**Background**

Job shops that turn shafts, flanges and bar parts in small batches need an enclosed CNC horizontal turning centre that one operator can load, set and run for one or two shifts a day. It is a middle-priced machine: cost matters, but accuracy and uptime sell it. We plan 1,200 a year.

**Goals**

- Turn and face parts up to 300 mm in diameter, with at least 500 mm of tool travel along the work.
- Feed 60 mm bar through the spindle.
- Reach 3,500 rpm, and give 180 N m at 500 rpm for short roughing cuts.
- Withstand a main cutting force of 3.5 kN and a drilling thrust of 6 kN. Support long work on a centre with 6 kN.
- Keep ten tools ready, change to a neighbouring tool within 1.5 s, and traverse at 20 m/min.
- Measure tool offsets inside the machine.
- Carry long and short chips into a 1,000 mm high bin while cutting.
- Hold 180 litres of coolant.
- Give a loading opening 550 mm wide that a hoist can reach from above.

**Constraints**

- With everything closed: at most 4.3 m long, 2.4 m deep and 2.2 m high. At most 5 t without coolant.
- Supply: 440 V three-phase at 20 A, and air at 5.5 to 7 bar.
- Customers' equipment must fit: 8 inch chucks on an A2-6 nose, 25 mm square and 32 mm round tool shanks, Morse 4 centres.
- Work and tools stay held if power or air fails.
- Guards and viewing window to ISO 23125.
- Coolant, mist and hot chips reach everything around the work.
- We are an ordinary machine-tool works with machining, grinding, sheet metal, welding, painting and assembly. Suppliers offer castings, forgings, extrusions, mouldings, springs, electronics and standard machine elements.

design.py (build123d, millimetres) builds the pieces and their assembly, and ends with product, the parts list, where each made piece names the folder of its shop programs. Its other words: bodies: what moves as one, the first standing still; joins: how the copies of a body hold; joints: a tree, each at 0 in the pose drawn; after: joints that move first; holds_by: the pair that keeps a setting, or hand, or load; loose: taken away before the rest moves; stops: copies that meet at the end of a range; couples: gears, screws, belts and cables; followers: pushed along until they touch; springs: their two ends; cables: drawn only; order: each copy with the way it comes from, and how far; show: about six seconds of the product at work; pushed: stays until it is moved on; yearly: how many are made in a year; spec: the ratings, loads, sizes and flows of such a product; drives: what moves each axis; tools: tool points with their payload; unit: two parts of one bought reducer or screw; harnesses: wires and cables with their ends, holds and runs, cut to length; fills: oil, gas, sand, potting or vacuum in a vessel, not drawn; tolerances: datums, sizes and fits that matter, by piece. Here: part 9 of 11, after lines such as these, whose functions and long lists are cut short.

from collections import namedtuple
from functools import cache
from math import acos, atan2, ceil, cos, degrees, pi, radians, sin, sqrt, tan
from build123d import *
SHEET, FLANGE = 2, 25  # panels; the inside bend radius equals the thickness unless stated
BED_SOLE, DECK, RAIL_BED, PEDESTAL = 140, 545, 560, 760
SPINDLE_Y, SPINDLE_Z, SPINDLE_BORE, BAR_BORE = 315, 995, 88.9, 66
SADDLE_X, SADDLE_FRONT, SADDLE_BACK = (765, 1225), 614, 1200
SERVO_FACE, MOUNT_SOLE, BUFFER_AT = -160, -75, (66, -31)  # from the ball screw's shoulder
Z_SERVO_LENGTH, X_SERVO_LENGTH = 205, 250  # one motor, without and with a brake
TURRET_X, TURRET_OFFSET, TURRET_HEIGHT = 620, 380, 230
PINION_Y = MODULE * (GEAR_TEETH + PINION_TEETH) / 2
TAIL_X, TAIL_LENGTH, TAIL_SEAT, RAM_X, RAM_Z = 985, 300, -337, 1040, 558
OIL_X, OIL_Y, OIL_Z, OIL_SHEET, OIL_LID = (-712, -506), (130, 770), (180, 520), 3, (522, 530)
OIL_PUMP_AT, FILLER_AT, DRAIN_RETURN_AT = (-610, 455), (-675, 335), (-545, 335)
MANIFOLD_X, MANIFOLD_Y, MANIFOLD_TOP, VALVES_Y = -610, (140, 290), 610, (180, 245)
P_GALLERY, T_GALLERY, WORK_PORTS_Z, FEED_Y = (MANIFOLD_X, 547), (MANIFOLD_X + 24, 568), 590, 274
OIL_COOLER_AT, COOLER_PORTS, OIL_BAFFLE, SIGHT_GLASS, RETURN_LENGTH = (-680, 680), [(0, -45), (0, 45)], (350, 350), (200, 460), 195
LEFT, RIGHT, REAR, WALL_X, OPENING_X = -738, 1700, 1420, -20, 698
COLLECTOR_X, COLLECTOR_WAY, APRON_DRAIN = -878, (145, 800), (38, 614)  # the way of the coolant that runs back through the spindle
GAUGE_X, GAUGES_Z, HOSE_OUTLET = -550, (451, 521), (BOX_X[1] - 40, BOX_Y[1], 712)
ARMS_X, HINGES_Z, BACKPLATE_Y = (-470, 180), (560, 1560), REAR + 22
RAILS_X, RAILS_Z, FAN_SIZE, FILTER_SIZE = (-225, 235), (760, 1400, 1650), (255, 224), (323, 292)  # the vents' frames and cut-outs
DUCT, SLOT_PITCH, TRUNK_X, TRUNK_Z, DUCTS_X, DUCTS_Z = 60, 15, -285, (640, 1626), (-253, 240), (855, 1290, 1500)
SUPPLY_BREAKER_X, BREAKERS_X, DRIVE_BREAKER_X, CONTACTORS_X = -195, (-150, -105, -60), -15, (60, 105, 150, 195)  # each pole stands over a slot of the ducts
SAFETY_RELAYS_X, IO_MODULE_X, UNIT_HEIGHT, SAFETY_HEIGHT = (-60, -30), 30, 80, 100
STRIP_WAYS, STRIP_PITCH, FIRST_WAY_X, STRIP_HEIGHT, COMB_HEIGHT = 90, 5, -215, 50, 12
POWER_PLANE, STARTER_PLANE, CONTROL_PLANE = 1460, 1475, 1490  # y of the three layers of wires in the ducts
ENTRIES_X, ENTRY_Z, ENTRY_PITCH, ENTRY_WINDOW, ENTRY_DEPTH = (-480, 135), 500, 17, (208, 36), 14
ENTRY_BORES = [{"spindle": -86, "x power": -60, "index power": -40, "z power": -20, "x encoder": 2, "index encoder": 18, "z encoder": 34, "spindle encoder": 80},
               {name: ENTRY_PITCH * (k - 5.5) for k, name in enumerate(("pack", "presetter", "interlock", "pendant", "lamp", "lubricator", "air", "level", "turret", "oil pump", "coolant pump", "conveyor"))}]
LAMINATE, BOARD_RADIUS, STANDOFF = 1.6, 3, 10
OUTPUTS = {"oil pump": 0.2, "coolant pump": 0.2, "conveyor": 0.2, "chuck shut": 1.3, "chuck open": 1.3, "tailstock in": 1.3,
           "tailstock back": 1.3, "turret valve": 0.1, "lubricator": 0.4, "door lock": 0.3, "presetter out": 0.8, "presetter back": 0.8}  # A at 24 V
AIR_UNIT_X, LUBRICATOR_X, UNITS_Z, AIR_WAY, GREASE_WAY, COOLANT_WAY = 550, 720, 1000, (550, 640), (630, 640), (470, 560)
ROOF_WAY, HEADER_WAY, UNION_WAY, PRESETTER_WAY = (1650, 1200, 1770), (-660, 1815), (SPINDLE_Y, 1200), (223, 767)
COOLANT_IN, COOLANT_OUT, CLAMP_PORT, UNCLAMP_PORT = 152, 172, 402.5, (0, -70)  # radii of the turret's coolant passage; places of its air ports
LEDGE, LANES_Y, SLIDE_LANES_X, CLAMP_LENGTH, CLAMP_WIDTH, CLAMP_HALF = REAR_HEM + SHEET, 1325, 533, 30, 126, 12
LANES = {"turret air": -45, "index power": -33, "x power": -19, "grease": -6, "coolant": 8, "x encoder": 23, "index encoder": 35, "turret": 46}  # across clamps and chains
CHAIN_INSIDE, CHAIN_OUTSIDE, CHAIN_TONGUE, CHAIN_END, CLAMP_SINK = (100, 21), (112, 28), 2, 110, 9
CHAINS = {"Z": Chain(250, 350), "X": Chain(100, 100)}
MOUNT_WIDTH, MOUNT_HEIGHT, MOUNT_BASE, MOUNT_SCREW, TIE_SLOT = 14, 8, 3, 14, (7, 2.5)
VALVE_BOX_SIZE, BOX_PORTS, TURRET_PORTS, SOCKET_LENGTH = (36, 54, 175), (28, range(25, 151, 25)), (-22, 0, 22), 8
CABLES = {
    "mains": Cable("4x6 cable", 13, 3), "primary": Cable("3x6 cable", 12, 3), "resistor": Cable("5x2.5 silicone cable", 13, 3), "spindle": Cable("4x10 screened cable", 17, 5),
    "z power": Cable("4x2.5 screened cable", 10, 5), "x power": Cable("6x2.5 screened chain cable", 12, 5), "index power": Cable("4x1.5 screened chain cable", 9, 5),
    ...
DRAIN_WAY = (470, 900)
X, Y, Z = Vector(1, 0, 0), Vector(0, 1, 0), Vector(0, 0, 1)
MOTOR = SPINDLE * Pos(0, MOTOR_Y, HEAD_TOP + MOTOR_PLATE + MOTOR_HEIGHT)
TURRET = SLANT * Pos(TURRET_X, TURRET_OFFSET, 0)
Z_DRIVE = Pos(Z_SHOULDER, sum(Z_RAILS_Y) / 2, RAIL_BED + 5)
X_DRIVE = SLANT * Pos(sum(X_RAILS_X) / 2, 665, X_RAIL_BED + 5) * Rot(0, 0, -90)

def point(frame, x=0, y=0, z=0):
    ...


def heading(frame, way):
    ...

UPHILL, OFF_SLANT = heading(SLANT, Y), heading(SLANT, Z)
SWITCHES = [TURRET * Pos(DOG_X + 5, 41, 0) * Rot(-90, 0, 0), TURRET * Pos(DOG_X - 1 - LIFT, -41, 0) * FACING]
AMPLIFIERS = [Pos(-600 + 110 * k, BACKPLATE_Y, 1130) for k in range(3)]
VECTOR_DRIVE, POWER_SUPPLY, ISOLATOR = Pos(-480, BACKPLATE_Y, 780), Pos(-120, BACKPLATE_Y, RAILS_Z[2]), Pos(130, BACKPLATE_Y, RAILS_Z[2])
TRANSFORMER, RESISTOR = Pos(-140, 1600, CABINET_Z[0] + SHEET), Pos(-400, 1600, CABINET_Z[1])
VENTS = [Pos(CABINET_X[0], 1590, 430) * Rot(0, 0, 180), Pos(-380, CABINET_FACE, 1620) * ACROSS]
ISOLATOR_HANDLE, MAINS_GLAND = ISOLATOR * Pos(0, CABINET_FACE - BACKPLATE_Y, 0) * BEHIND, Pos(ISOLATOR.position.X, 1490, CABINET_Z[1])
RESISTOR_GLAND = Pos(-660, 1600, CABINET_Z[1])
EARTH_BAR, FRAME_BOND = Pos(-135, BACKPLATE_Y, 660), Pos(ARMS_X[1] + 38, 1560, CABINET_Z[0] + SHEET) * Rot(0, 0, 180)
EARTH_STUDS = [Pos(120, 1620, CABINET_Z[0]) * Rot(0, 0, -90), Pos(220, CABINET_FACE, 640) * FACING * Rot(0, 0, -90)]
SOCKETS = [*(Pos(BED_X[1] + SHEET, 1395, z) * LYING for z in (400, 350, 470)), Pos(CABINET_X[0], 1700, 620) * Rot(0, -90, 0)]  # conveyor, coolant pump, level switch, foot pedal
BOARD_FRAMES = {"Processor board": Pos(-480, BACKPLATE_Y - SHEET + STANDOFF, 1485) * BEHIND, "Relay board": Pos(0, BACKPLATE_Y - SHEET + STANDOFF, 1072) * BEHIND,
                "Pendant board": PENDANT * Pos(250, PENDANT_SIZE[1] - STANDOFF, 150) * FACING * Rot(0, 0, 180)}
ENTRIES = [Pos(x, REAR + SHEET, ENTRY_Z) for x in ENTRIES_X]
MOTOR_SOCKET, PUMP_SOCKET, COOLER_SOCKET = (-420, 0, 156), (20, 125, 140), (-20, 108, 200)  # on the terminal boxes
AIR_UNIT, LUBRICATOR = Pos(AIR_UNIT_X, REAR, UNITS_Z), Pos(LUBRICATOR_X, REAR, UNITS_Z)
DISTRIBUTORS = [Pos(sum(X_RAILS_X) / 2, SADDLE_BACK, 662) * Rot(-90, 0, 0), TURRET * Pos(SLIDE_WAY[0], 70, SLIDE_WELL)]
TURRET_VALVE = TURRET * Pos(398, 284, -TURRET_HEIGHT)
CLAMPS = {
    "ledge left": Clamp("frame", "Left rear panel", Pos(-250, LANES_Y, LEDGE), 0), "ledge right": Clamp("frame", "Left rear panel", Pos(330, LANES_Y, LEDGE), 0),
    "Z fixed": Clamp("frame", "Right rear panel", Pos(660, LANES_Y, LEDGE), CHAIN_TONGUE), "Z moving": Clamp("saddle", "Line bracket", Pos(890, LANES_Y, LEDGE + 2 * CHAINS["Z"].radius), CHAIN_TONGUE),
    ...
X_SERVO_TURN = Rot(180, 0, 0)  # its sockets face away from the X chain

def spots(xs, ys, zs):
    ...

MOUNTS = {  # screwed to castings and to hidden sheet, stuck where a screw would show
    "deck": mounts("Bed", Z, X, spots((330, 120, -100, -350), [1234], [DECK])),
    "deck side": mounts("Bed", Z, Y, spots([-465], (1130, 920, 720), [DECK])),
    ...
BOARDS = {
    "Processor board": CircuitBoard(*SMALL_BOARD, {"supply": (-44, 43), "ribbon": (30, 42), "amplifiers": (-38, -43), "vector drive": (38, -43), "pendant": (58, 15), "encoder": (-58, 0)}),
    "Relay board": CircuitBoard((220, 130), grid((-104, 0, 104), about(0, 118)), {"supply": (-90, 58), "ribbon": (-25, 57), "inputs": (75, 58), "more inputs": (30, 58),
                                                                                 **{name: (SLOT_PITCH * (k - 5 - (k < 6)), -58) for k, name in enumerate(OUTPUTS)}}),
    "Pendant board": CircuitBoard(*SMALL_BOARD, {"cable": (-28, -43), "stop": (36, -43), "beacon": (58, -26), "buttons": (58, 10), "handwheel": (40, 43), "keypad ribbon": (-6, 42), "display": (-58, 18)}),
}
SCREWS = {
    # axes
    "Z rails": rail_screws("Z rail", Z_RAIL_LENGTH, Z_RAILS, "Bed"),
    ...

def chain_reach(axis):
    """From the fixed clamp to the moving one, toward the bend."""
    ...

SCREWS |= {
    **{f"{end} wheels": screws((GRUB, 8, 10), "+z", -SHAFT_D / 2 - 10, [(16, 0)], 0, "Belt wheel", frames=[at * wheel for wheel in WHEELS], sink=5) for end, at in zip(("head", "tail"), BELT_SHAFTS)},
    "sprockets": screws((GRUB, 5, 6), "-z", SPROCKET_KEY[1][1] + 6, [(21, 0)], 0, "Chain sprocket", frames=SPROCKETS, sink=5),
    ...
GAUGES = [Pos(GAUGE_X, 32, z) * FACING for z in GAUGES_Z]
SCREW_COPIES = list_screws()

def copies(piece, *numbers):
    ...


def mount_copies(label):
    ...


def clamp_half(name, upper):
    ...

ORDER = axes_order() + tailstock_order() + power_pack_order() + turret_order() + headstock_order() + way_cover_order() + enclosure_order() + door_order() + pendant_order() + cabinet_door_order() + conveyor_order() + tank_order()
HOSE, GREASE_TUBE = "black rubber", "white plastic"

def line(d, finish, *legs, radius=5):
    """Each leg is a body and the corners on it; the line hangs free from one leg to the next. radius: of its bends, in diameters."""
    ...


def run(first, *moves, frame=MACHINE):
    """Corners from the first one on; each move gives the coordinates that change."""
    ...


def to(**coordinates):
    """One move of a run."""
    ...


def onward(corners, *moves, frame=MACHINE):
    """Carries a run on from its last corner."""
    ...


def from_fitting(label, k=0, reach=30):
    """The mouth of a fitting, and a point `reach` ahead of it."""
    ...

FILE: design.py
def oil_lines():
    lines = [line(12, HOSE, ("frame", *onward(from_fitting("pump outlet")[:1], to(y=FEED_Y)), from_fitting("manifold inlet")[0])),
             line(10, HOSE, ("frame", *run((OIL_PUMP_AT[0], OIL_PUMP_AT[1] + 62, 400), to(y=570), to(x=OIL_COOLER_AT[0], y=OIL_COOLER_AT[1] + COOLER_PORTS[0][1]), to(z=OIL_LID[1] - 40)))),
             line(22, HOSE, ("frame", *onward(from_fitting("union drain")[:1], to(y=DRAIN_WAY[0], z=DRAIN_WAY[1]), to(x=-660), to(x=DRAIN_RETURN_AT[0], y=DRAIN_RETURN_AT[1], z=845)), from_fitting("drain return")[0]), radius=3)]
    for k, (side, ports) in enumerate(((-1, "A ports"), (1, "B ports"))):
        chuck = onward(from_fitting(ports, 0, 12), to(y=100), to(z=640), to(x=-660 + 20 * side, z=780), to(z=1100), to(x=-660, y=UNION_WAY[0] + 6.5 * side, z=UNION_WAY[1]), to(x=-760), to(x=-805 + 20 * side, y=SPINDLE_Y, z=1180))
        tailstock = onward(from_fitting(ports, 1, 14), to(x=MANIFOLD_X + 76 * side, y=190, z=540), to(y=36), to(z=300 + 20 * k), to(x=1600 - 20 * k), to(z=RAM_Z - 47.5), to(y=SPINDLE_Y + 22 * side))
        gauge = onward(from_fitting("gauge ports", k, 12), to(x=-520 - 8 * k), to(y=110), to(y=95, z=GAUGES_Z[k] + 25), to(x=GAUGE_X, z=GAUGES_Z[k]))
        lines += [line(12, HOSE, ("frame", *chuck, from_fitting("union ports", k)[0])), line(10, HOSE, ("frame", *tailstock, from_fitting("tailstock ports", k)[0])),
                  line(6, HOSE, ("frame", *gauge, point(GAUGES[k], z=-31)))]
    return lines


def collector_line():
    """Falls all the way from the chuck cylinder's coolant collector to the chip apron."""
    (y, z), (lane, end) = COLLECTOR_WAY, APRON_DRAIN
    way = onward(from_fitting("collector drain", reach=40), to(x=COLLECTOR_X + 10, y=250, z=z + 40), to(x=-830, y=y, z=z + 6), to(x=-610, z=z - 8), to(x=-510, y=lane, z=z - 50), to(x=-140, z=end + 2))
    return line(22, HOSE, ("frame", *way, from_fitting("apron drain")[0]), radius=3)


# ---------------------------------------------------------------- harnesses
Stop = namedtuple("Stop", "name kind entry at way up", defaults=[None])  # an end, hold or fork; a bundle lies on a tie mount toward up
Lead = namedtuple("Lead", "kind d bend way cores")  # a cable, a hose or one wire; a core is its net, its two pins and its amps
STAND_OUT = {"M8": 30, "M12": 40, "M17": 52, "M23": 64, "M40": 90, "M12 power": 46, "ring": 11, "RJ45": 22, "D-sub": 34, "pluggable": 10, "JST": 3, "IDC": 4.5, "ferrule": 5, "screw": 2}  # from a socket's mouth to the free cable
MARKED = ("M8", "M12", "M17", "M23", "D-sub", "RJ45", "pluggable", "JST XH")  # plugs of which there are several alike
WIRE_D = {"AWG26 PTFE": 0.9, "0.25 mm2": 1.5, "0.34 mm2": 1.6, "0.75 mm2": 2.2, "1.5 mm2": 3, "2.5 mm2": 3.7, "6 mm2": 4.8, "10 mm2": 6.1}
CORE_COLOURS = "white brown green yellow grey pink blue red black violet grey-pink red-blue white-green brown-green".split()  # DIN 47100
PHASE_COLOURS, M12_COLOURS = ("brown", "black", "grey", "white", "red"), {1: "brown", 2: "white", 3: "blue", 4: "black"}
LINES, MOTOR_PHASES, SLIDE_RUN, FORK_PITCH, TIER, FACE_SLACK = ("L1", "L2", "L3"), ("U", "V", "W"), CLAMP_HALF + CHAIN_TONGUE - TURRET_HEIGHT, 45, 12, 45


def port_turn(board, port):
    """A connector faces the nearest edge: 0 is the lower one."""
    (width, height), (x, y) = BOARDS[board].size, BOARDS[board].ports[port]
    return min((height / 2 + y, 0), (width / 2 - x, 90), (height / 2 - y, 180), (width / 2 + x, 270))[1]


def end(name, copy, by, at, out, **more):
    at, out = Vector(at), Vector(out)
    entry = {**({"on": copy} if copy else {}), "by": by, "at": at, "out": out, "row": X if abs(out.X) < 0.7 else Y, **({"keyed": f"marker sleeve: {name}"} if by.startswith(MARKED) else {}), **more}
    return Stop(name, "ends", entry, at + out * STAND_OUT.get(by.rsplit(" ", 1)[0], STAND_OUT.get(by.split()[0], 0)), out)


def terminals(name, copy, at, out, pins, pitch=5, row=X, across=None, by="ferrule", **more):
    """Terminals side by side; more than `across` stand in tiers toward the backplate."""
    at, across = Vector(at), across or len(pins)
    places = {str(pin): at + row * pitch * (k % across - (across - 1) / 2) - Y * TIER * (k // across) for k, pin in enumerate(pins)}
    return end(name, copy, by, at, out, **{"row": row, "pins": places, **more})


def port(board, name, number, **more):
    place = BOARD_FRAMES[board] * Pos(*BOARDS[board].ports[name], LAMINATE + 5) * Rot(0, 0, port_turn(board, name))
    entry, out = {"board": f"{board}-1", "ref": f"J{number}", **more}, heading(place, -Y)
    if "ribbon" in name:
        return Stop(f"{board} J{number}", "ends", {**entry, "exit": out}, point(place, 0, -3, 7), out)
    return Stop(f"{board} J{number}", "ends", entry, point(place, y=-4 - STAND_OUT["ferrule"]), out)


def hose_end(label, k=0, **more):
    return end(f"{label} {k + 1}", SCREW_COPIES[label][k], "fitting", from_fitting(label, k)[0], heading(SCREWS[label].places[k], Z), **more)


def gripped(name, copy, at, along, **more):
    return Stop(name, "holds", {"by": copy, "at": Vector(at), "along": along, **more}, Vector(at), along)

def clamped(clamp, lane):
    at, turn = CLAMPS[clamp].at, -1 if clamp.startswith("X") else 1
    return gripped(f"{clamp} clamp, {lane}", clamp_half(clamp, 0), point(at, 0, LANES[lane], CLAMPS[clamp].tongue + CLAMP_HALF), heading(at, X) * turn)


def entry_hold(cable):
    k = int(cable in ENTRY_BORES[1])
    return gripped(f"entry, {cable}", ("Drive entry-1", "Cable entry-1")[k], point(ENTRIES[k], ENTRY_BORES[k][cable], ENTRY_DEPTH / 2), Y)


def ties(label, side=0):
    """The ties on a row of mounts; side: off their middle, where two harnesses share them."""
    return [Stop(f"{label} tie {k}", "holds", {"tie": mount, "along": heading(at, X)}, point(at, 0, side, MOUNT_HEIGHT), heading(at, X), heading(at, Z))
            for k, (mount, at) in enumerate(zip(mount_copies(label), MOUNTS[label].places), 1)]


def fork(at, along, kind="fork"):
    """Where leads part; of the kind "holds" where only a cover ends."""
    at = Vector(at)
    return Stop(f"fork {at.X:.0f} {at.Y:.0f} {at.Z:.0f}", kind, {"at": at, "along": along}, at, along)


def cable(name, way, cores=()):
    return [Lead(*CABLES[name], way, list(cores))]


def wires(size, way, cores):
    return [Lead(size, next(d for stock, d in WIRE_D.items() if size.startswith(stock)), 3, way, [core]) for core in cores]


def straight(nets, amps, first=None, second=None):
    """Cores whose pins bear the names of their nets, unless these are given."""
    return [(net, a, b, 0 if net == "PE" else amps) for net, a, b in zip(nets, first or nets, second or nets)]


def numbered(count):
    return range(1, count + 1)


def resolved(way):
    """Turns the moves of a way into points. A word in it covers or guides its run, and a number is slack."""
    items, here = [], None
    for item in way:
        if isinstance(item, dict):
            item = Vector(*[item.get(axis, at) for axis, at in zip("xyz", here)])
        elif type(item) is tuple:
            item = Vector(item)
        here = item.at if isinstance(item, Stop) else item if isinstance(item, Vector) else here
        items.append(item)
    return items


def merged(there, back):
    """Two ways toward one end make a way from the start of one to that of the other."""
    places = [{item.name: k for k, item in enumerate(way) if isinstance(item, Stop)} for way in (there, back)]
    meeting = next(name for name in places[0] if name in places[1])
    return [*there[:places[0][meeting] + 1], *back[:places[1][meeting]][::-1]]


def legs(way):
    """The way from each stop to the next, with the side on which it leaves the two."""
    places = [item.at if isinstance(item, Stop) else item for item in way]
    stops = [k for k, item in enumerate(way) if isinstance(item, Stop)]
    near = lambda items: next(item for item in items if isinstance(item, Vector))

    def leaving(k, onward):
        ahead, behind = ((near(side) - way[k].at).normalized() if side else Vector() for side in (places[k + 1:], places[:k][::-1]))
        toward = (ahead if onward else behind) if way[k].kind == "fork" else (ahead - behind) * (1 if onward else -1)
        return way[k].way * (1 if way[k].kind == "ends" or toward.dot(way[k].way) > 0 else -1)

    return [(way[a], leaving(a, True), way[a + 1:b], way[b], leaving(b, False)) for a, b in zip(stops, stops[1:])]


def led_in(corners, way, radius):
    """Leaves the first corner along `way`."""
    ahead = corners[1] - corners[0]
    turn = ahead.get_angle(way)
    need = radius * tan(radians(min(turn, 100)) / 2)
    return corners if turn < 8 else [corners[0], corners[0] + way * min(need + max(need / 2, 6), ahead.length / 3), *corners[1:]]


def swept(corners, radius):
    """Points along the corners, rounded as far as their legs allow."""
    spans = [b - a for a, b in zip(corners, corners[1:])]
    turns = [0, *(radians(a.get_angle(b)) for a, b in zip(spans, spans[1:])), 0]
    needs = [radius * tan(turn / 2) for turn in turns]
    shares = [span.length / max(a + b, span.length) for span, a, b in zip(spans, needs, needs[1:])]
    points = [corners[0]]
    for k, turn in enumerate(turns):
        if turn > 0.02:
            share, back, ahead, steps = min(shares[k - 1], shares[k]), spans[k - 1].normalized(), spans[k].normalized(), ceil(turn / radians(25))
            inward = (ahead - back * cos(turn)).normalized()
            arc = [corners[k] - back * needs[k] * share + (back * sin(a) + inward * (1 - cos(a))) * radius * share for a in (turn * i / steps for i in range(steps + 1))]
            points += [spot for spot in arc if min((spot - points[-1]).length, (spot - corners[-1]).length) > 2]
    return points + corners[-1:]


def arrivals(steps, outer=()):
    """The steps that bring each copy and group, from the machine's own inward."""
    found = {}
    for k, step in enumerate(steps):
        found |= arrivals(step["steps"], (*outer, (k + 1, "@" + step["group"]))) if "group" in step else {name: (*outer, (k, name)) for name in step["put"]}
    return found


ARRIVALS = arrivals(ORDER)


def fitted(stop, after, at):
    """What arrives later than its harness is plugged or closed when it is in place."""
    entry = {**stop.entry, "at": at} if stop.up else dict(stop.entry)
    copy = next((entry[key] for key in ("on", "board", "tie", "by") if entry.get(key) in ARRIVALS), after)
    own, laid = next((pair for pair in zip(ARRIVALS[copy], ARRIVALS[after]) if pair[0][0] != pair[1][0]), ((0,), (0,)))
    return {key: value for key, value in {"after": own[1] if own[0] > laid[0] else None, **entry}.items() if value is not None}


def duct_round(points):
    """The duct in which most of a run lies."""
    inside = {}
    for a, b in zip(points, points[1:]):
        middle = (a + b) / 2
        duct = "Trunk duct-1" if middle.X < DUCTS_X[0] else f"Wire duct-{1 + min(range(len(DUCTS_Z)), key=lambda k: abs(DUCTS_Z[k] - middle.Z))}"
        inside[duct] = inside.get(duct, 0) + (b - a).length
    return max(inside, key=inside.get)


def bundle(leads):
    return leads[0].d if len(leads) == 1 else 1.2 * sqrt(sum(lead.d ** 2 for lead in leads))


def run_entry(leg, leads, places):
    first, out, items, last, back = leg
    words, radius = {item for item in items if isinstance(item, str)}, 1.2 * max(lead.bend * lead.d for lead in leads) + bundle(leads) / 2
    if "chain" in words:
        axis = first.name[0]
        return {"via": [first.name, round(2 * CHAINS[axis].bend + pi * CHAINS[axis].radius - chain_reach(axis)), last.name], "chain": True}
    corners = [places[first.name], *(item for item in items if isinstance(item, Vector)), places[last.name]]
    points = corners if "folded" in words else swept(led_in(led_in(corners, out, radius)[::-1], back, radius)[::-1], radius)
    length = sum((b - a).length for a, b in zip(points, points[1:])) + sum(item for item in items if isinstance(item, int))
    entry = {"via": [first.name, ceil(round(length, 1) - 0.1), *points[1:-1], last.name]}
    entry |= {"in": duct_round(points)} if "ducted" in words else {}
    entry |= {"dressed": True} if "folded" in words or "dressed" in words and all(lead.kind.startswith(tuple(WIRE_D)) for lead in leads) else {}
    return entry | {"cover": cover for cover in words - {"ducted", "dressed", "folded"}}


def colour(lead, k):
    net, _, pin, _ = lead.cores[k]
    if net == "PE":
        return "green-yellow"
    if lead.cores[0][0] in (*LINES, *MOTOR_PHASES, "R+"):
        return PHASE_COLOURS[sum(core[0] != "PE" for core in lead.cores[:k])]
    return M12_COLOURS[pin] if lead.way[-1].entry.get("by") == "M12 4" else CORE_COLOURS[k]


def harness(name, after, *groups):
    """Leads that pass the same two stops lie in one run; a fork at which nothing parts is left out."""
    leads = [lead._replace(way=resolved(lead.way)) for group in groups for lead in group]
    neighbours, runs, places = {}, {}, {}
    for lead in leads:
        stops = [item.name for item in lead.way if isinstance(item, Stop)]
        for a, b in [*zip(stops, stops[1:]), *zip(stops[1:], stops)]:
            neighbours.setdefault(a, set()).add(b)
    for lead in leads:
        for leg in legs([item for item in lead.way if not (isinstance(item, Stop) and item.kind == "fork" and len(neighbours[item.name]) < 3)]):
            runs.setdefault(frozenset((leg[0].name, leg[3].name)), (leg, []))[1].append(lead)
    stops = {stop.name: stop for leg, _ in runs.values() for stop in (leg[0], leg[3])}
    for key, stop in stops.items():
        places[key] = stop.at + stop.up * max(bundle(inside) for pair, (_, inside) in runs.items() if key in pair) / 2 if stop.up else stop.at
    entry = {"name": name, "after": after, "runs": [run_entry(leg, inside, places) for leg, inside in runs.values()], "wires": [], "cables": []}
    for word, kinds in (("ends", ["ends"]), ("holds", ["holds", "fork"])):
        entry[word] = {key: fitted(stop, after, places[key]) for key, stop in stops.items() if stop.kind in kinds}
    for lead in leads:
        a, b = lead.way[0].name, lead.way[-1].name
        if lead.kind.startswith(tuple(WIRE_D)):
            net, first, second, amps = lead.cores[0]
            entry["wires"].append([net, f"{a}.{first}", f"{b}.{second}", f"{lead.kind.rsplit(' ', 1)[0]} green-yellow" if net == "PE" else lead.kind, amps])
        else:
            cores = [[net, str(first), str(second), colour(lead, k), amps] for k, (net, first, second, amps) in enumerate(lead.cores)]
            entry["cables"].append({"kind": lead.kind, "from": a, "to": b, **({} if "ribbon" in lead.kind else {"d": lead.d}), **({"cores": cores} if cores else {})})
    return entry


# ---------------------------------------------------------------- wiring of the cabinet
def switch(net):
    return [("+24V", 1, 0.05), (net, 4, 0.05)]


def load(net, amps, pin=4):
    return [(net, pin, amps), ("GND", 3, amps)]


def motor(amps):
    return [(net, pin, 0 if net == "PE" else amps) for pin, net in enumerate((*MOTOR_PHASES, "PE"), 1)]


def in_turn(*cores):
    return [(net, pin, amps) for pin, (net, amps) in enumerate(cores, 1)]


def signals(*nets):
    return [(net, 0.05) for net in nets]


OUTPUT_NETS = {name: (f"OUT{k}", amps) for k, (name, amps) in enumerate(OUTPUTS.items())}
MODULE_NETS = ("CHUCK_A", "CHUCK_B", "THRUST", "STROKE_A", "STROKE_B", "TAIL_PLACE", "ARM_OUT", "ARM_PARKED")
STOP_NETS, DOOR_NETS, CHANNELS = [f"STOP{k}" for k in range(4)], [f"DOOR{k}" for k in range(4)], ("S11", "S12", "S21", "S22")
FIELD = {  # a cable's first way on the terminal strip, and for each core its net, its pin at the far end and its amps
    "fan": (3, in_turn(("+24V", 1), ("GND", 1))), "pedal": (5, in_turn(*signals("+24V", "IN_PEDAL"))),
    "pack": (23, in_turn(("GND", 4), ("+24V", 0.3), *[OUTPUT_NETS[name] for name in ("chuck shut", "chuck open", "tailstock in", "tailstock back")], ("RAPID", 1.3), *signals("IN_OIL", *MODULE_NETS[:6]), ("PE", 0))),
    "presetter": (38, in_turn(OUTPUT_NETS["presetter out"], OUTPUT_NETS["presetter back"], *signals("+24V", "IN_PROBE", "+24V", "ARM_OUT", "+24V", "ARM_PARKED"))),
    "interlock": (46, in_turn(OUTPUT_NETS["door lock"], ("GND", OUTPUTS["door lock"]), *signals(*DOOR_NETS, "+24V", "IN_DOOR"))),
    "pendant": (54, in_turn(("VIN", 0.8), ("GND", 0.8), *signals("PANEL_A", "PANEL_B", *STOP_NETS))),
    "lamp": (63, load("+24V", 0.8, 1)), "lubricator": (65, load(*OUTPUT_NETS["lubricator"], 1)), "air": (67, switch("IN_AIR")), "level": (69, switch("IN_LEVEL")),
    "turret": (71, in_turn(("+24V", 0.1), ("IN_UNCLAMPED", 0.05), ("GND", 0.2), ("IN_CLAMPED", 0.05), OUTPUT_NETS["turret valve"])),
    "oil pump": (79, motor(6)), "coolant pump": (83, motor(3.2)), "conveyor": (87, motor(1)),
}
FEEDS = {name: 7 + 2 * k for k, name in enumerate(("supply", "processor", "amplifiers", "module", "relays", "contactor"))}  # a fused 24 V way, and its 0 V way
STARTERS = ("oil pump", "coolant pump", "conveyor")
RAIL_TOP, RAIL_FOOT, AMPLIFIER_TOP, DRIVE_FOOT, WINDING_TOP = RAILS_Z[1] + UNIT_HEIGHT / 2, RAILS_Z[1] - UNIT_HEIGHT / 2, 130, -140, 270
SERVOS = {"z": 8, "x": 8, "index": 4}  # amps without end, in the amplifiers' order


def way_x(way):
    return FIRST_WAY_X + STRIP_PITCH * (way - 1)


def way_of(net, name=None):
    """The way of the terminal strip that carries a net of the field."""
    return next(first + k for key, (first, cores) in FIELD.items() if name in (None, key) for k, core in enumerate(cores) if core[0] == net)


def strip_top(way, y=CONTROL_PLANE):
    """Three ways share a slot of the duct above them."""
    first = way - (way - 1) % 3
    return terminals(f"strip {first} to {first + 2}", "Terminal strip-1", (way_x(first + 1), y, RAILS_Z[0] + STRIP_HEIGHT / 2), Z, range(first, first + 3), STRIP_PITCH)


def field(name, *way):
    """A cable from under the terminal strip, and through its insert in the entry frame if it leaves the cabinet."""
    first, cores = FIELD[name]
    ways = range(first, first + len(cores))
    foot = terminals(f"strip, {name}", "Terminal strip-1", (way_x((ways[0] + ways[-1]) / 2), CONTROL_PLANE, RAILS_Z[0] - STRIP_HEIGHT / 2), -Z, ways, STRIP_PITCH)
    out = [to(z=670), (entry_hold(name).at.X, CONTROL_PLANE, 570), to(z=ENTRY_Z), entry_hold(name)] if name in ENTRY_BORES[1] else []
    return cable(name, [foot, *out, *way], [(net, n, pin, amps) for n, (net, pin, amps) in zip(ways, cores)])


Lane = namedtuple("Lane", "y off root")  # off: above the ducts' middle and left of the trunk's; root: the x and duct that all stubs lean toward


def to_root(stub, lane):
    """From a terminal through a slot, and along the lane past a fork at each third slot. A stub with corners of its own enters the trunk."""
    first, *corners = resolved(stub if isinstance(stub, list) else [stub])
    trunk, root = TRUNK_X - lane.off, Vector(lane.root[0], lane.y, DUCTS_Z[lane.root[1]] + lane.off)
    if corners:
        corners.append(Vector(trunk, lane.y, corners[-1].Z))
    else:
        z = min((z for z in DUCTS_Z if (z - first.at.Z) * first.way.Z > 0), key=lambda z: abs(z - first.at.Z))
        corners = [Vector(first.at.X, first.at.Y, z - first.way.Z * (DUCT / 2 - 12))] * (abs(first.at.Y - lane.y) > 1) + [Vector(first.at.X, lane.y, z + lane.off)]
    here, way = corners[-1], []
    for there in [Vector(trunk, lane.y, here.Z), Vector(trunk, lane.y, root.Z), root] if here.Z != root.Z else [root]:
        if (there - here).length:
            along = (there - here).normalized()
            start, stop = here.dot(along), there.dot(along)
            way += [fork(here + along * (s - start), along) for s in range(ceil(start) + 15, ceil(stop) - 25) if s % FORK_PITCH == 0] + [there]
        here = there
    return [first, "dressed", *corners], way[:-1] + [fork(root, X)]


def in_ducts(first, inside, last):
    forks = [k for k, item in enumerate(inside) if isinstance(item, Stop)]
    return [*first, *[mark for k, item in enumerate(inside) for mark in ([item, "ducted"] if k in forks[:-1] else [item])], *last[::-1]]


def ducted(a, b, lane):
    (first, there), (last, back) = to_root(a, lane), to_root(b, lane)
    return in_ducts(first, merged(there, back), last)


def pole(copy, x, k, y, top, pin=None):
    pin = pin or (LINES[k] if top else f"T{k + 1}")
    return terminals(f"{copy} {pin}", copy, (x + SLOT_PITCH * (k - 1), y, RAIL_TOP if top else RAIL_FOOT), Z if top else -Z, [pin])


def one(size, net, amps, *way):
    """A wire between two single terminals."""
    return wires(size, way, [(net, *[next(iter(stop.entry.get("pins", [1]))) for stop in (way[0], way[-1])], amps)])


def earth_way(k, top=False):
    return terminals(f"earth bar {k}", "Earth bar-1", point(EARTH_BAR, SLOT_PITCH * (k - 4), 21, 7 if top else -7), Z if top else -Z, [k])


def amplifier(k, name, by, x, y, **more):
    return end(f"amplifier {k + 1} {name}", f"Servo amplifier-{k + 1}", by, point(AMPLIFIERS[k], x, y, AMPLIFIER_TOP), Z, **more)


def under_drive(name, x, y, pins, pitch=SLOT_PITCH, z=DRIVE_FOOT):
    return terminals(f"drive {name}", "Vector drive-1", point(VECTOR_DRIVE, x, y, z), -Z, pins, pitch, by="screw")


def winding(name, x, pins):
    return terminals(f"transformer {name}", "Transformer-1", point(TRANSFORMER, x, 0, WINDING_TOP), Z, pins, SLOT_PITCH, by="screw")


def mains_harnesses():
    """440 V from the works to the isolator and the transformer."""
    inlet = terminals("isolator inlet", "Isolator-1", point(ISOLATOR, 0, MAINS_GLAND.position.Y - BACKPLATE_Y, 80), Z, [*LINES, "PE"], 22)
    outlet = terminals("isolator outlet", "Isolator-1", point(ISOLATOR, 0, 77, -40), -Z, LINES, 22)
    beside, wall = ties("mains")[0].at.X + CABLES["mains"].d / 2, ties("primary")[0].at.X - CABLES["primary"].d / 2
    works = end("works supply", None, "open", (beside, 1900, CABLES["mains"].d / 2), -Y)
    primary = winding("primary", 130, LINES)
    return [harness("Mains cable", "@backplate", cable("mains", [inlet, gripped("mains gland", "Cable gland-1", point(MAINS_GLAND, z=12), Z), to(z=1975), to(x=beside), *ties("mains"), to(x=beside, z=works.at.Z), works], straight((*LINES, "PE"), 20))),
            harness("Primary cable", "Transformer-1", cable("primary", [outlet, to(z=1490), to(x=wall, y=1540), *ties("primary"), to(x=wall, z=660), to(x=primary.at.X, y=primary.at.Y), primary], straight(LINES, 20)))]


def power_harness():
    """230 V from the transformer to the breakers' comb, and by the drive breaker and the main contactor to the drive and the amplifiers."""
    outer, inner, leads = 0, -SLOT_PITCH, []
    for k, net in enumerate(LINES):
        step = SLOT_PITCH * (k - 1)
        comb = terminals(f"comb {net}", "Comb busbar-1", (SUPPLY_BREAKER_X + step, POWER_PLANE, RAIL_FOOT - COMB_HEIGHT), -Z, [net])
        secondary, mains = winding(net, step - 125, [net]), under_drive(net, 120 + step, POWER_PLANE - BACKPLATE_Y, [net])
        rise = [fork((TRUNK_X - outer, 1530, 585), Y), "dressed", to(y=POWER_PLANE), to(z=DUCTS_Z[1] + outer), "ducted", fork((DUCTS_X[0] + 10, POWER_PLANE, DUCTS_Z[1] + outer), X)]
        fall = [fork((15, POWER_PLANE, DUCTS_Z[1] + inner), X), "dressed", to(x=TRUNK_X - inner), to(z=550), "ducted", fork((TRUNK_X - 30, POWER_PLANE, 550), X)]
        link = ducted(pole("Circuit breaker-5", DRIVE_BREAKER_X, k, POWER_PLANE, True), pole("Contactor-1", CONTACTORS_X[0], k, POWER_PLANE, True), Lane(POWER_PLANE, -inner, (22, 2)))
        leads += [one("10 mm2 black", net, 35, secondary, "dressed", to(z=585), *rise, "dressed", to(x=comb.at.X), comb), one("10 mm2 black", net, 30, *link),
                  one("10 mm2 black", net, 30, pole("Contactor-1", CONTACTORS_X[0], k, POWER_PLANE, False), "dressed", to(z=DUCTS_Z[1] + inner), *fall, "dressed", to(x=mains.at.X), mains)]
    for k, at in enumerate(AMPLIFIERS):
        nets = ("DC+", "DC-", "PE")
        source = terminals(f"drive DC {k + 1}", "Vector drive-1", (at.position.X, 1620, VECTOR_DRIVE.position.Z - DRIVE_FOOT), Z, nets, 8)
        leads.append(wires("2.5 mm2 red", [source, "dressed", to(z=960), to(y=1520), terminals(f"amplifier {k + 1} DC", f"Servo amplifier-{k + 1}", point(at, 0, 1520 - BACKPLATE_Y, -AMPLIFIER_TOP), -Z, nets, 8)], straight(nets, 8)))
    return harness("Power loom", "Transformer-1", *leads)


def starter_harnesses():
    """Breakers to contactors and to the 24 V supply; contactors to the terminal strip."""
    upper, links, feeds = Lane(STARTER_PLANE, -12, (-20, 2)), [], []
    mouths = [fork((DUCTS_X[0] + 15, upper.y, DUCTS_Z[k] + upper.off), X, "holds") for k in (1, 0)]
    trunk = [mouths[0], "ties", to(x=TRUNK_X - upper.off), to(z=mouths[1].at.Z), mouths[1]]
    for name, breaker, x, number in zip(STARTERS, copies("Circuit breaker"), BREAKERS_X, (2, 3, 4)):
        first, cores = FIELD[name]
        for k, (net, _, amps) in enumerate(cores[:3]):
            top, foot = (pole(f"Contactor-{number}", CONTACTORS_X[number - 1], k, STARTER_PLANE, side) for side in (True, False))
            links.append(one("1.5 mm2 black", f"{net}{number}", amps, *ducted(pole(breaker, x, k, STARTER_PLANE, True), top, upper)))
            (down, there), (up, back) = (to_root(stub, upper._replace(root=(mouths[0].at.X, duct))) for stub, duct in ((foot, 1), (strip_top(first + k, STARTER_PLANE), 0)))
            feeds.append(wires("1.5 mm2 black", in_ducts(down, [*there[:-1], *trunk, *back[-2::-1]], up), [(f"{net}{number}", f"T{k + 1}", first + k, amps)]))
    supply = terminals("supply mains", "Power supply-1", point(POWER_SUPPLY, -15, STARTER_PLANE - BACKPLATE_Y, -62.5), -Z, LINES[:2])
    links += [wires("1.5 mm2 black", ducted(pole("Circuit breaker-4", SUPPLY_BREAKER_X, k, STARTER_PLANE, True), supply, upper), [(net, net, net, 1.3)]) for k, net in enumerate(LINES[:2])]
    return [harness("Starter links", "Earth bar-1", *links), harness("Starter loom", "Earth bar-1", *feeds)]


def earth_harnesses():
    lane, size = Lane(STARTER_PLANE, 6, (-240, 0)), "6 mm2 green-yellow"
    rings = zip(("Earth stud-1", "Earth stud-2", SCREW_COPIES["frame bond"][0]), (*[at * Pos(0, 0, SHEET) for at in EARTH_STUDS], FRAME_BOND))
    floor, door, frame = (end(f"{name} earth", copy, "ring M6", at.position, heading(at, X), row=heading(at, Z)) for name, (copy, at) in zip(("floor", "door", "frame"), rings))
    isolator = terminals("isolator earth", "Isolator-1", point(ISOLATOR, 35, STARTER_PLANE - BACKPLATE_Y, -80), -Z, ["PE"])
    supply = terminals("supply earth", "Power supply-1", point(POWER_SUPPLY, -30, STARTER_PLANE - BACKPLATE_Y, -62.5), -Z, ["PE"])
    bar, trunk = earth_way(2, True), TRUNK_X - lane.off
    shared = [fork((-210, lane.y, DUCTS_Z[2] + lane.off), X), "ducted", to(x=trunk), fork((trunk, lane.y, 900), Z)]
    strip = terminals("strip earth", "Terminal strip-1", (way_x(2), bar.at.Y, RAILS_Z[0] - STRIP_HEIGHT / 2), -Z, [2])
    down = [to(z=560), ties("cabinet back")[1], to(y=1436, z=290), fork((60, 1460, 290), X)]
    drive = under_drive("earth", 135, 78, ["PE"])
    return [harness("Earth leads", "Transformer-1",
                    one(size, "PE", 0, isolator, "dressed", "ducted", to(z=DUCTS_Z[2] + lane.off), *shared, "dressed", to(z=705), to(x=-200), to(x=bar.at.X, y=bar.at.Y), bar),
                    wires("1.5 mm2 green-yellow", [supply, "dressed", to(z=DUCTS_Z[2] + lane.off), *shared, "dressed", to(z=DUCTS_Z[0] + lane.off), to(x=way_x(2)), strip_top(1, lane.y)], [("PE", "PE", 1, 0)]),
                    one(size, "PE", 0, earth_way(3, True), "dressed", to(z=715), to(x=strip.at.X), strip),
                    one("10 mm2 green-yellow", "PE", 0, earth_way(1), "dressed", to(z=612), to(y=drive.at.Y), to(x=drive.at.X), drive),
                    one(size, "PE", 0, earth_way(4), "dressed", to(z=600), to(y=TRANSFORMER.position.Y), winding("earth", 5, ["PE"])),
                    one(size, "PE", 0, earth_way(5), *down, to(x=floor.at.X), to(y=1560, z=floor.at.Z + 4), floor),
                    one(size, "PE", 0, earth_way(6), *down, to(x=160), to(y=frame.at.Y, z=frame.at.Z + 4), frame)),
            harness("Door earth lead", "Transformer-1", one(size, "PE", 0, earth_way(7), to(y=1453, z=600), *ties("backplate foot"), (287, 1460, 600), *ties("door earth"), (280, 1680, 600), (245, 1720, 490), (220, 1770, 490), door))]


def under_top_rail(name, copy, x, tier, pins, **more):
    height = SAFETY_HEIGHT if "relay" in copy else UNIT_HEIGHT
    return terminals(name, copy, (x, CONTROL_PLANE - TIER * tier, RAILS_Z[2] - height / 2), -Z, pins, **more)


def coil(k, *contacts):
    return terminals(f"contactor {k} coil", f"Contactor-{k}", (CONTACTORS_X[k - 1], CONTROL_PLANE, RAIL_FOOT), -Z, ("A1", "A2", *contacts))


def output(name):
    return port("Relay board", name, 3 + list(OUTPUTS).index(name))


def control_harness():
    """24 V from the supply by the strip's fuses; both safety relays in series hold the main contactor, and the stop relay feeds the relay board."""
    lane, fine, stout = Lane(CONTROL_PLANE, 0, (-240, 0)), "0.75 mm2 blue", "1.5 mm2 blue"
    processor, relays = (lambda *which: port("Processor board", *which)), (lambda *which: port("Relay board", *which))
    link = lambda size, a, b, *cores: wires(size, ducted(a, b, lane), cores)
    from_strip = lambda size, way, b, net, pin, amps: link(size, strip_top(way), b, (net, way, pin, amps))
    feed = lambda name, size, b, pins, amps, net="+24V": from_strip(size, FEEDS[name], b, net, pins[0], amps) + from_strip(size, FEEDS[name] + 1, b, "GND", pins[1], amps)
    stop, door = (under_top_rail(f"{name} relay", f"Safety relay-{k}", x, 0, ("A1", "A2", "S33", "S34", 13, 14, 23, 24), across=4) for k, (name, x) in enumerate(zip(("stop", "door"), SAFETY_RELAYS_X), 1))
    module, main = under_top_rail("module supply", "Input module-1", IO_MODULE_X, 0, ("+24V", "GND", "RAPID")), coil(1, 21, 22)
    logic = [[amplifier(k, f"24 V {name}", "pluggable 5.08 2", x, lane.y - BACKPLATE_Y) for name, x in (("in", 15), ("out", -15))] for k in range(len(AMPLIFIERS))]
    leads = [feed("supply", "2.5 mm2 blue", terminals("supply 24 V", "Power supply-1", point(POWER_SUPPLY, 15, lane.y - BACKPLATE_Y, -62.5), -Z, ("+24V", "GND")), ("+24V", "GND"), 10),
             feed("processor", fine, [processor("supply", 1), to(z=1600), ties("backplate top", side=3)[1], "dressed", (-335, lane.y, 1590)], (1, 2), 0.5, "VIN"), feed("amplifiers", fine, [logic[-1][0], to(z=1305)], (1, 2), 2),
             feed("module", fine, module, ("+24V", "GND"), 1.6), link(fine, module, door, ("+24V", "+24V", "A1", 0.2), ("GND", "GND", "A2", 0.2)), link(fine, door, stop, ("+24V", "A1", "A1", 0.1), ("GND", "A2", "A2", 0.1)),
             from_strip(stout, FEEDS["relays"], stop, "+24V", 13, 5), link(stout, stop, relays("supply", 1), ("VIN", 14, 1, 5)), from_strip(stout, FEEDS["relays"] + 1, relays("supply", 1), "GND", 2, 5),
             from_strip(fine, FEEDS["contactor"], stop, "+24V", 23, 0.2), link(fine, stop, door, ("STOP_OK", 24, 13, 0.2)), link(fine, door, main, ("DRIVES_ON", 14, "A1", 0.2)),
             from_strip(fine, FEEDS["contactor"] + 1, main, "GND", "A2", 0.2), link(fine, stop, main, ("FEEDBACK0", "S33", 21, 0.05), ("FEEDBACK1", "S34", 22, 0.05)),
             from_strip(fine, way_of("RAPID"), module, "RAPID", "RAPID", 1.3),
             *[wires(fine, [logic[k + 1][1], "dressed", to(z=1295), to(x=logic[k][0].at.X), logic[k][0]], straight(("+24V", "GND"), 1.5, (1, 2), (1, 2))) for k in (0, 1)]]
    leads += [from_strip(fine, way_of(net), output(name), net, 1, amps) for name, (net, amps) in OUTPUT_NETS.items() if name not in STARTERS]
    for name, number, nets in (("inputs", 15, ("IN_CLAMPED", "IN_UNCLAMPED", "IN_OIL", "IN_AIR")), ("more inputs", 16, ("IN_LEVEL", "IN_PROBE", "IN_DOOR", "IN_PEDAL"))):
        leads += [from_strip(fine, way_of(net), relays(name, number), net, pin, 0.05) for pin, net in enumerate(nets, 1)]
    return harness("Control loom", "Earth bar-1", *leads)


def control_cables():
    """The safety channels, the module's inputs and the starters' coils go in jacketed cables."""
    y, mouth, off, (low, middle, high) = CONTROL_PLANE - 6, DUCTS_X[0] + 15, 13, DUCTS_Z
    trunk = lambda x, start, stop: [fork((mouth, y, start), X), "ducted", to(x=x), to(z=stop), fork((mouth, y, stop), X), "ducted"]
    slot = lambda stop: SLOT_PITCH * round(stop.at.X / SLOT_PITCH)

    def from_strip(kind, nets, unit):
        ways = range(way_of(nets[0]), way_of(nets[-1]) + 1)
        strip = terminals(f"strip {ways[0]} to {ways[-1]}", "Terminal strip-1", (way_x((ways[0] + ways[-1]) / 2), y, RAILS_Z[0] + STRIP_HEIGHT / 2), Z, ways, STRIP_PITCH)
        way = [strip, "ducted", (slot(strip), y, low + off), *trunk(TRUNK_X - off, low + off, high - off), to(x=unit.at.X), unit]
        return cable(kind, way, straight(nets, 0.05, map(way_of, nets), unit.entry["pins"]))

    channels = [from_strip("channels", nets, under_top_rail(f"safety relay {k}", f"Safety relay-{k}", x, 2, CHANNELS)) for k, (x, nets) in enumerate(zip(SAFETY_RELAYS_X, (STOP_NETS, DOOR_NETS)), 1)]
    inputs = [from_strip("sensor", nets, under_top_rail(f"module inputs {k + 1}", "Input module-1", IO_MODULE_X + SLOT_PITCH, k, nets)) for k, nets in enumerate((MODULE_NETS[:3], MODULE_NETS[3:6], MODULE_NETS[6:]))]
    coils = [cable("solenoid", [output(name), "ducted", to(y=y, z=low + DUCT), to(z=low - off), *trunk(TRUNK_X, low - off, middle - off), to(x=coil(k).at.X), coil(k)],
                   straight((OUTPUT_NETS[name][0], "GND"), OUTPUTS[name], (1, 2), ("A1", "A2"))) for k, name in enumerate(STARTERS, 2)]
    return [harness("Signal cables", "Earth bar-1", *channels, *inputs), harness("Coil cables", "Earth bar-1", *coils)]


def bus_harnesses():
    """RS-485 from the processor by the input module to the pendant's ways, and the relay board's ribbon."""
    y, trunk, (low, middle, high), panel = CONTROL_PLANE - 7, TRUNK_X + 10, DUCTS_Z, ("PANEL_A", "PANEL_B", "GND")
    module = under_top_rail("module bus", "Input module-1", IO_MODULE_X - SLOT_PITCH, 0, numbered(6), across=3)
    top, both = ties("backplate top", side=-3), [fork((trunk + 45, y, high - 10), X), "ducted", to(x=module.at.X), module]
    processor = [port("Processor board", "pendant", 4), to(x=-600), to(z=top[0].at.Z), *top, to(x=-350), to(y=1465, z=1670), to(x=trunk, y=y), to(z=high - 10)]
    relays = port("Relay board", "ribbon", 2)
    strip = [strip_top(way_of("PANEL_A")), "ducted", to(y=y, z=low + 10), to(x=trunk), to(z=high - 10)]
    return [harness("Panel bus", "Earth bar-1", cable("bus", [*processor, *both], straight(panel, 0.05, numbered(3), numbered(3))),
                    cable("bus", [*strip, *both], straight(panel, 0.05, [way_of(net, "pendant") for net in panel], (4, 5, 6)))),
            harness("Relay ribbon", "Earth bar-1", cable("ribbon", [port("Processor board", "ribbon", 5), "folded", to(z=1570), to(y=y, z=1620), to(z=1650), to(x=TRUNK_X - 6), to(z=middle), to(x=relays.at.X), to(z=middle - 60), to(y=relays.at.Y, z=middle - 110), relays]))]


SERVO_BUS, BUS_PINS = ("SERVO_A", "SERVO_B", "GND"), (5, 4, 8)  # RS-485 on RJ45

def cabinet_harnesses():
    socket = lambda k, side: amplifier(k, "bus " + ("out" if side > 0 else "in"), "RJ45", 15 * side, 20)
    drive = end("drive bus", "Vector drive-1", "RJ45", (ties("backplate")[0].at.X, BACKPLATE_Y + 20, VECTOR_DRIVE.position.Z - DRIVE_FOOT), Z)
    nets, wall = ("R+", "R-", "HOT0", "HOT1", "PE"), ties("resistor")[0].at.X + CABLES["resistor"].d / 2
    floor = [ties("backplate")[2], ties("cabinet back")[0], to(y=1440, z=285), ties("cabinet floor")[0]]
    return [*mains_harnesses(), power_harness(), *starter_harnesses(), *earth_harnesses(), control_harness(), *control_cables(), *bus_harnesses(),
            harness("Bus cables", "Earth bar-1",
                    cable("bus", [port("Processor board", "amplifiers", 2), to(y=1475, z=1370), to(x=socket(0, -1).at.X), socket(0, -1)], straight(SERVO_BUS, 0.05, numbered(3), BUS_PINS)),
                    *[cable("patch", [socket(k, 1), to(y=1468, z=1320), to(x=socket(k + 1, -1).at.X), socket(k + 1, -1)]) for k in (0, 1)],
                    cable("bus", [port("Processor board", "vector drive", 3), *ties("backplate")[:2], drive], straight(("DRIVE_A", "DRIVE_B", "GND"), 0.05, numbered(3), BUS_PINS))),
            harness("Resistor lead", "@backplate", cable("resistor", [under_drive("resistor", -110, 58, nets, 10), to(z=565), to(x=wall), *ties("resistor")[::-1], to(z=1700), (*tuple(RESISTOR_GLAND.position)[:2], 1790),
                                                                     gripped("resistor gland", "Cable gland-2", point(RESISTOR_GLAND, z=8), Z), to(z=1915), end("resistor", "Braking resistor-1", "lead", point(RESISTOR, -180, 0, 65), -X)], straight(nets, 5))),
            harness("Fan and pedal cables", "Transformer-1",
                    field("fan", to(z=690), *floor, to(x=-520), end("fan", "Filter fan-1", "lead", point(VENTS[0], -100, 100, -100), X)),
                    field("pedal", to(z=690), *floor, to(x=-480), to(x=-540, y=1735), ties("cabinet floor")[1], (-687, 1735, 284), *ties("pedal"), to(z=500), (-640, 1705, 560), to(z=SOCKETS[3].position.Z), socket_back(3)))]


def socket_back(k, **more):
    return end(f"socket {k + 1}", f"Panel socket-{k + 1}", "solder", point(SOCKETS[k], z=-20), heading(SOCKETS[k], -Z), pitch=4, **more)


# ---------------------------------------------------------------- wiring of the axes
def on_slide(x, y, z=SLIDE_RUN):
    return point(TURRET, x, y, z)


def z_chain(lane, *ledge):
    """Through the clamps on the rear panels' ledge and the Z chain."""
    return [*[clamped(f"ledge {side}", lane) for side in ledge], clamped("Z fixed", lane), "chain", clamped("Z moving", lane)]


def drop(lane, x):
    """From an opening in the rear wall down to its lane."""
    return [to(y=LANES_Y + LANES[lane]), to(x=x, z=LEDGE + CLAMP_HALF)]


def x_chain(lane):
    """Up the saddle's back and through the X chain."""
    fixed = clamped("X fixed", lane)
    corner = fixed.at - UPHILL * (fixed.at.Y - SADDLE_BACK - 19) / UPHILL.Y
    return [Vector(corner.X, corner.Y, 1090), corner, fixed, "chain", clamped("X moving", lane)]


def both_chains(lane, *ledge):
    back = clamped("return", lane)
    return [*z_chain(lane, *ledge), to(x=755), to(z=back.at.Z), back, to(x=1050 + LANES[lane]), *x_chain(lane)]


def servo_harness(use):
    power, leads = use == "power", []
    for k, (axis, amps) in enumerate(SERVOS.items()):
        name, row = f"{axis} {use}", ties("servo power" if power else "servo encoders")
        hold, wall = entry_hold(name), row[0].at.X + 9
        if power:
            nets = [*MOTOR_PHASES, "PE", *("BRAKE+", "BRAKE-") * (axis == "x")]
            cores = [(net, n, pin, 0 if net == "PE" else 0.8 if "BRAKE" in net else amps) for n, (net, pin) in enumerate(zip(nets, (1, 2, 3, 4) if axis == "index" else (1, 2, 6, 3, 4, 5)), 1)]
            way = [amplifier(k, "motor", "pluggable 7.62 6", 0, 88), to(z=1345), to(x=wall, y=row[0].at.Y), *row, to(x=wall, z=650), (hold.at.X, 1560, ENTRY_Z), hold]
        else:
            cores = straight(("+5V", "GND", "DATA_P", "DATA_N", "CLOCK_P", "CLOCK_N"), 0.1, numbered(6), numbered(6))
            way = [end(f"amplifier {k + 1} encoder", f"Servo amplifier-{k + 1}", "D-sub 9", point(AMPLIFIERS[k], 0, 204, -108), Y), to(y=1735), (wall, 1700, 980), *row, to(x=wall, z=640), (hold.at.X, 1600, ENTRY_Z), hold]
        if axis == "index":
            x = 525 if power else 560
            socket = end(f"{name} socket", "Index motor case-1", "M17 4" if power else "M17 8", on_slide(x, PINION_Y, -62), -OFF_SLANT)
            way += [*drop(name, hold.at.X + 100), *both_chains(name, "left", "right"), on_slide(SLIDE_LANES_X + LANES[name], 280), on_slide(x, PINION_Y), socket]
        else:
            frame, length = (Z_DRIVE, Z_SERVO_LENGTH) if axis == "z" else (X_DRIVE * X_SERVO_TURN, X_SERVO_LENGTH)
            socket = end(f"{name} socket", f"{axis.upper()} servo case-1", "M23 6" if power else "M23 9", point(frame, SERVO_FACE - length + (70 if power else 18), 84), heading(frame, Y))
            if axis == "z":
                deck, arch = ties("servo deck", side=5 if power else -4), 620 if power else 595
                way += [to(y=1340), to(y=1260, z=arch), to(x=hold.at.X + 100, y=deck[0].at.Y), to(x=-290, z=deck[0].at.Z + 5), *deck, to(x=socket.at.X, z=socket.at.Z), socket]
            else:
                riser = clamped("riser", name)
                way += [*drop(name, hold.at.X + 100), *z_chain(name, "left", "right"), to(x=riser.at.X), riser, (riser.at.X - 20, socket.at.Y, socket.at.Z), socket]
        leads.append(cable(name, way, cores))
    return harness("Servo power" if power else "Servo encoders", "@turret", *leads)


def rear_way(way, x=0, z=0):
    """Down the rear wall's outside and in through a grommet."""
    return [(way[0] + x, REAR + 40, way[1] + z + 80), to(z=way[1] + z), to(y=REAR - 10)]


def distributor(k, side):
    return end(f"distributor {k + 1} {'in' if side < 0 or k else 'out'}", f"Grease distributor-{k + 1}", "fitting", point(DISTRIBUTORS[k], 67 * side, 0, 10), heading(DISTRIBUTORS[k], X * side))


def turret_harnesses():
    box = [end(f"turret valve {k}", "Turret valve-1", "M12 4" if k else "M12 5", point(TURRET_VALVE, 15 + SOCKET_LENGTH, y, 60), X) for k, y in enumerate(TURRET_PORTS)]
    _, ports_y, ports_z = zip(*[point(TURRET.inverse(), *stop.at) for stop in box])
    from_cover = lambda k, x: [on_slide(x, 150, -205), on_slide(x, 240, -212), on_slide(x + 10, ports_y[k] - 10, -200), on_slide(x + 18, ports_y[k], ports_z[k]), box[k]]
    switches = [end(f"clamp switch {k}", f"Clamp switch-{k}", "lead", point(at, z=30), heading(at, Z)) for k, at in enumerate(SWITCHES, 1)]
    outlets = [hose_end("valve outlets", k, after=copy) for k, copy in enumerate(SCREW_COPIES["valve outlets"])]
    lane = lambda name: SLIDE_LANES_X + LANES[name]
    coupling = end("pump coupling", "Hose coupling-1", "fitting", point(SCREWS["pump coupling"].places[0], z=50), Y)
    saddle, service = distributor(0, -1), ties("service units", side=5)
    return [
        harness("Turret cable", "@turret", field("turret", *drop("turret", 215), *both_chains("turret", "right"), on_slide(lane("turret"), ports_y[0]), on_slide(530, ports_y[0], ports_z[0]), box[0])),
        harness("Turret leads", "@turret",
                cable("sensor", [switches[0], on_slide(503, 98, 0), on_slide(480, 98, -150), *from_cover(1, 470)], sensor_cores("IN_CLAMPED")),
                cable("sensor", [switches[1], on_slide(491, -98, 0), on_slide(491, -60, -170), *from_cover(2, 482)], sensor_cores("IN_UNCLAMPED")),
                cable("air tube", [outlets[0], on_slide(385, 190), on_slide(CLAMP_PORT, 0), hose_end("clamp port")]),
                cable("air tube", [outlets[1], on_slide(411, 190), on_slide(440, 20), on_slide(545, 0, -170), on_slide(545, *UNCLAMP_PORT), hose_end("unclamp port")])),
        harness("Turret air tube", "@turret", cable("turret air", [hose_end("air outlets", 1), *rear_way(AIR_WAY, 6, 4), *drop("turret air", 560), *both_chains("turret air"), on_slide(lane("turret air"), 284), hose_end("valve inlet")])),
        harness("Coolant hose", "@turret", cable("coolant", [coupling, to(y=1780), (1820, 1780, 400), (1500, 1480, COOLANT_WAY[1]), *ties("coolant"), (560, 1490, COOLANT_WAY[1]), to(x=COOLANT_WAY[0]), *drop("coolant", 520), *both_chains("coolant"),
                                                             on_slide(lane("coolant"), 40), *ties("slide"), on_slide(lane("coolant"), -90, -235), on_slide(535, -90, -110), on_slide(520, -COOLANT_IN, 0), hose_end("coolant inlet")])),
        harness("Grease feed", "@turret",
                cable("grease", [end("lubricator outlet", "Lubricator-1", "fitting", point(LUBRICATOR, 5, 52, -SOCKET_LENGTH), -Z), to(z=930), *service, *rear_way(GREASE_WAY, -5), *drop("grease", 590), *z_chain("grease"),
                                 to(x=845), to(y=saddle.at.Y + 5, z=720), to(y=saddle.at.Y, z=saddle.at.Z), saddle]),
                cable("grease", [distributor(0, 1), to(x=ties("saddle")[0].at.X), *ties("saddle"), *x_chain("grease"),
                                 on_slide(lane("grease"), 200), on_slide(545, 150, -240), on_slide(572, 120, -240), on_slide(572, 70, -240), distributor(1, 1)])),
    ]


def sensor_cores(net):
    return straight(("+24V", "GND", net), 0.05, (1, 3, 4), (1, 3, 4))


def axis_harnesses():
    nets, hold, wall = (*MOTOR_PHASES, "PE"), entry_hold("spindle"), ties("spindle")[0].at + X * CABLES["spindle"].d / 2
    socket = end("spindle motor", "Spindle motor case-1", "M40 4", point(MOTOR, *MOTOR_SOCKET) - X * SOCKET_LENGTH, -X)
    way = [under_drive("motor", hold.at.X - VECTOR_DRIVE.position.X, 227, nets, z=DRIVE_FOOT + 10), to(z=ENTRY_Z), hold, to(y=1290), (wall.X, 1230, 650), *ties("spindle riser"), to(x=wall.X, z=wall.Z), *ties("spindle"), to(x=wall.X, y=MOTOR.position.Y)]
    return [servo_harness("power"), servo_harness("encoder"), *turret_harnesses(), harness("Spindle cable", "Transformer-1", cable("spindle", [*way, socket], straight(nets, 35, nets, numbered(4))))]


# ---------------------------------------------------------------- wiring of the frame, the power pack and the pendant
ARM_LEADS = {"Presetter motor lead": {1: 1, 2: 2, 3: 3, 4: 4}, "Arm switch lead 1": {5: 1, 6: 4}, "Arm switch lead 2": {7: 1, 8: 4}}  # the presetter cable's cores, and their pins in three M8 pairs
ARM_PLUGS = dict(zip(ARM_LEADS, spots([-170], (573, 560, 586), [PEDESTAL + 12])))


def arm_cores(name):
    return [(net, core, ARM_LEADS[name][core], amps) for net, core, amps in FIELD["presetter"][1] if core in ARM_LEADS[name]]
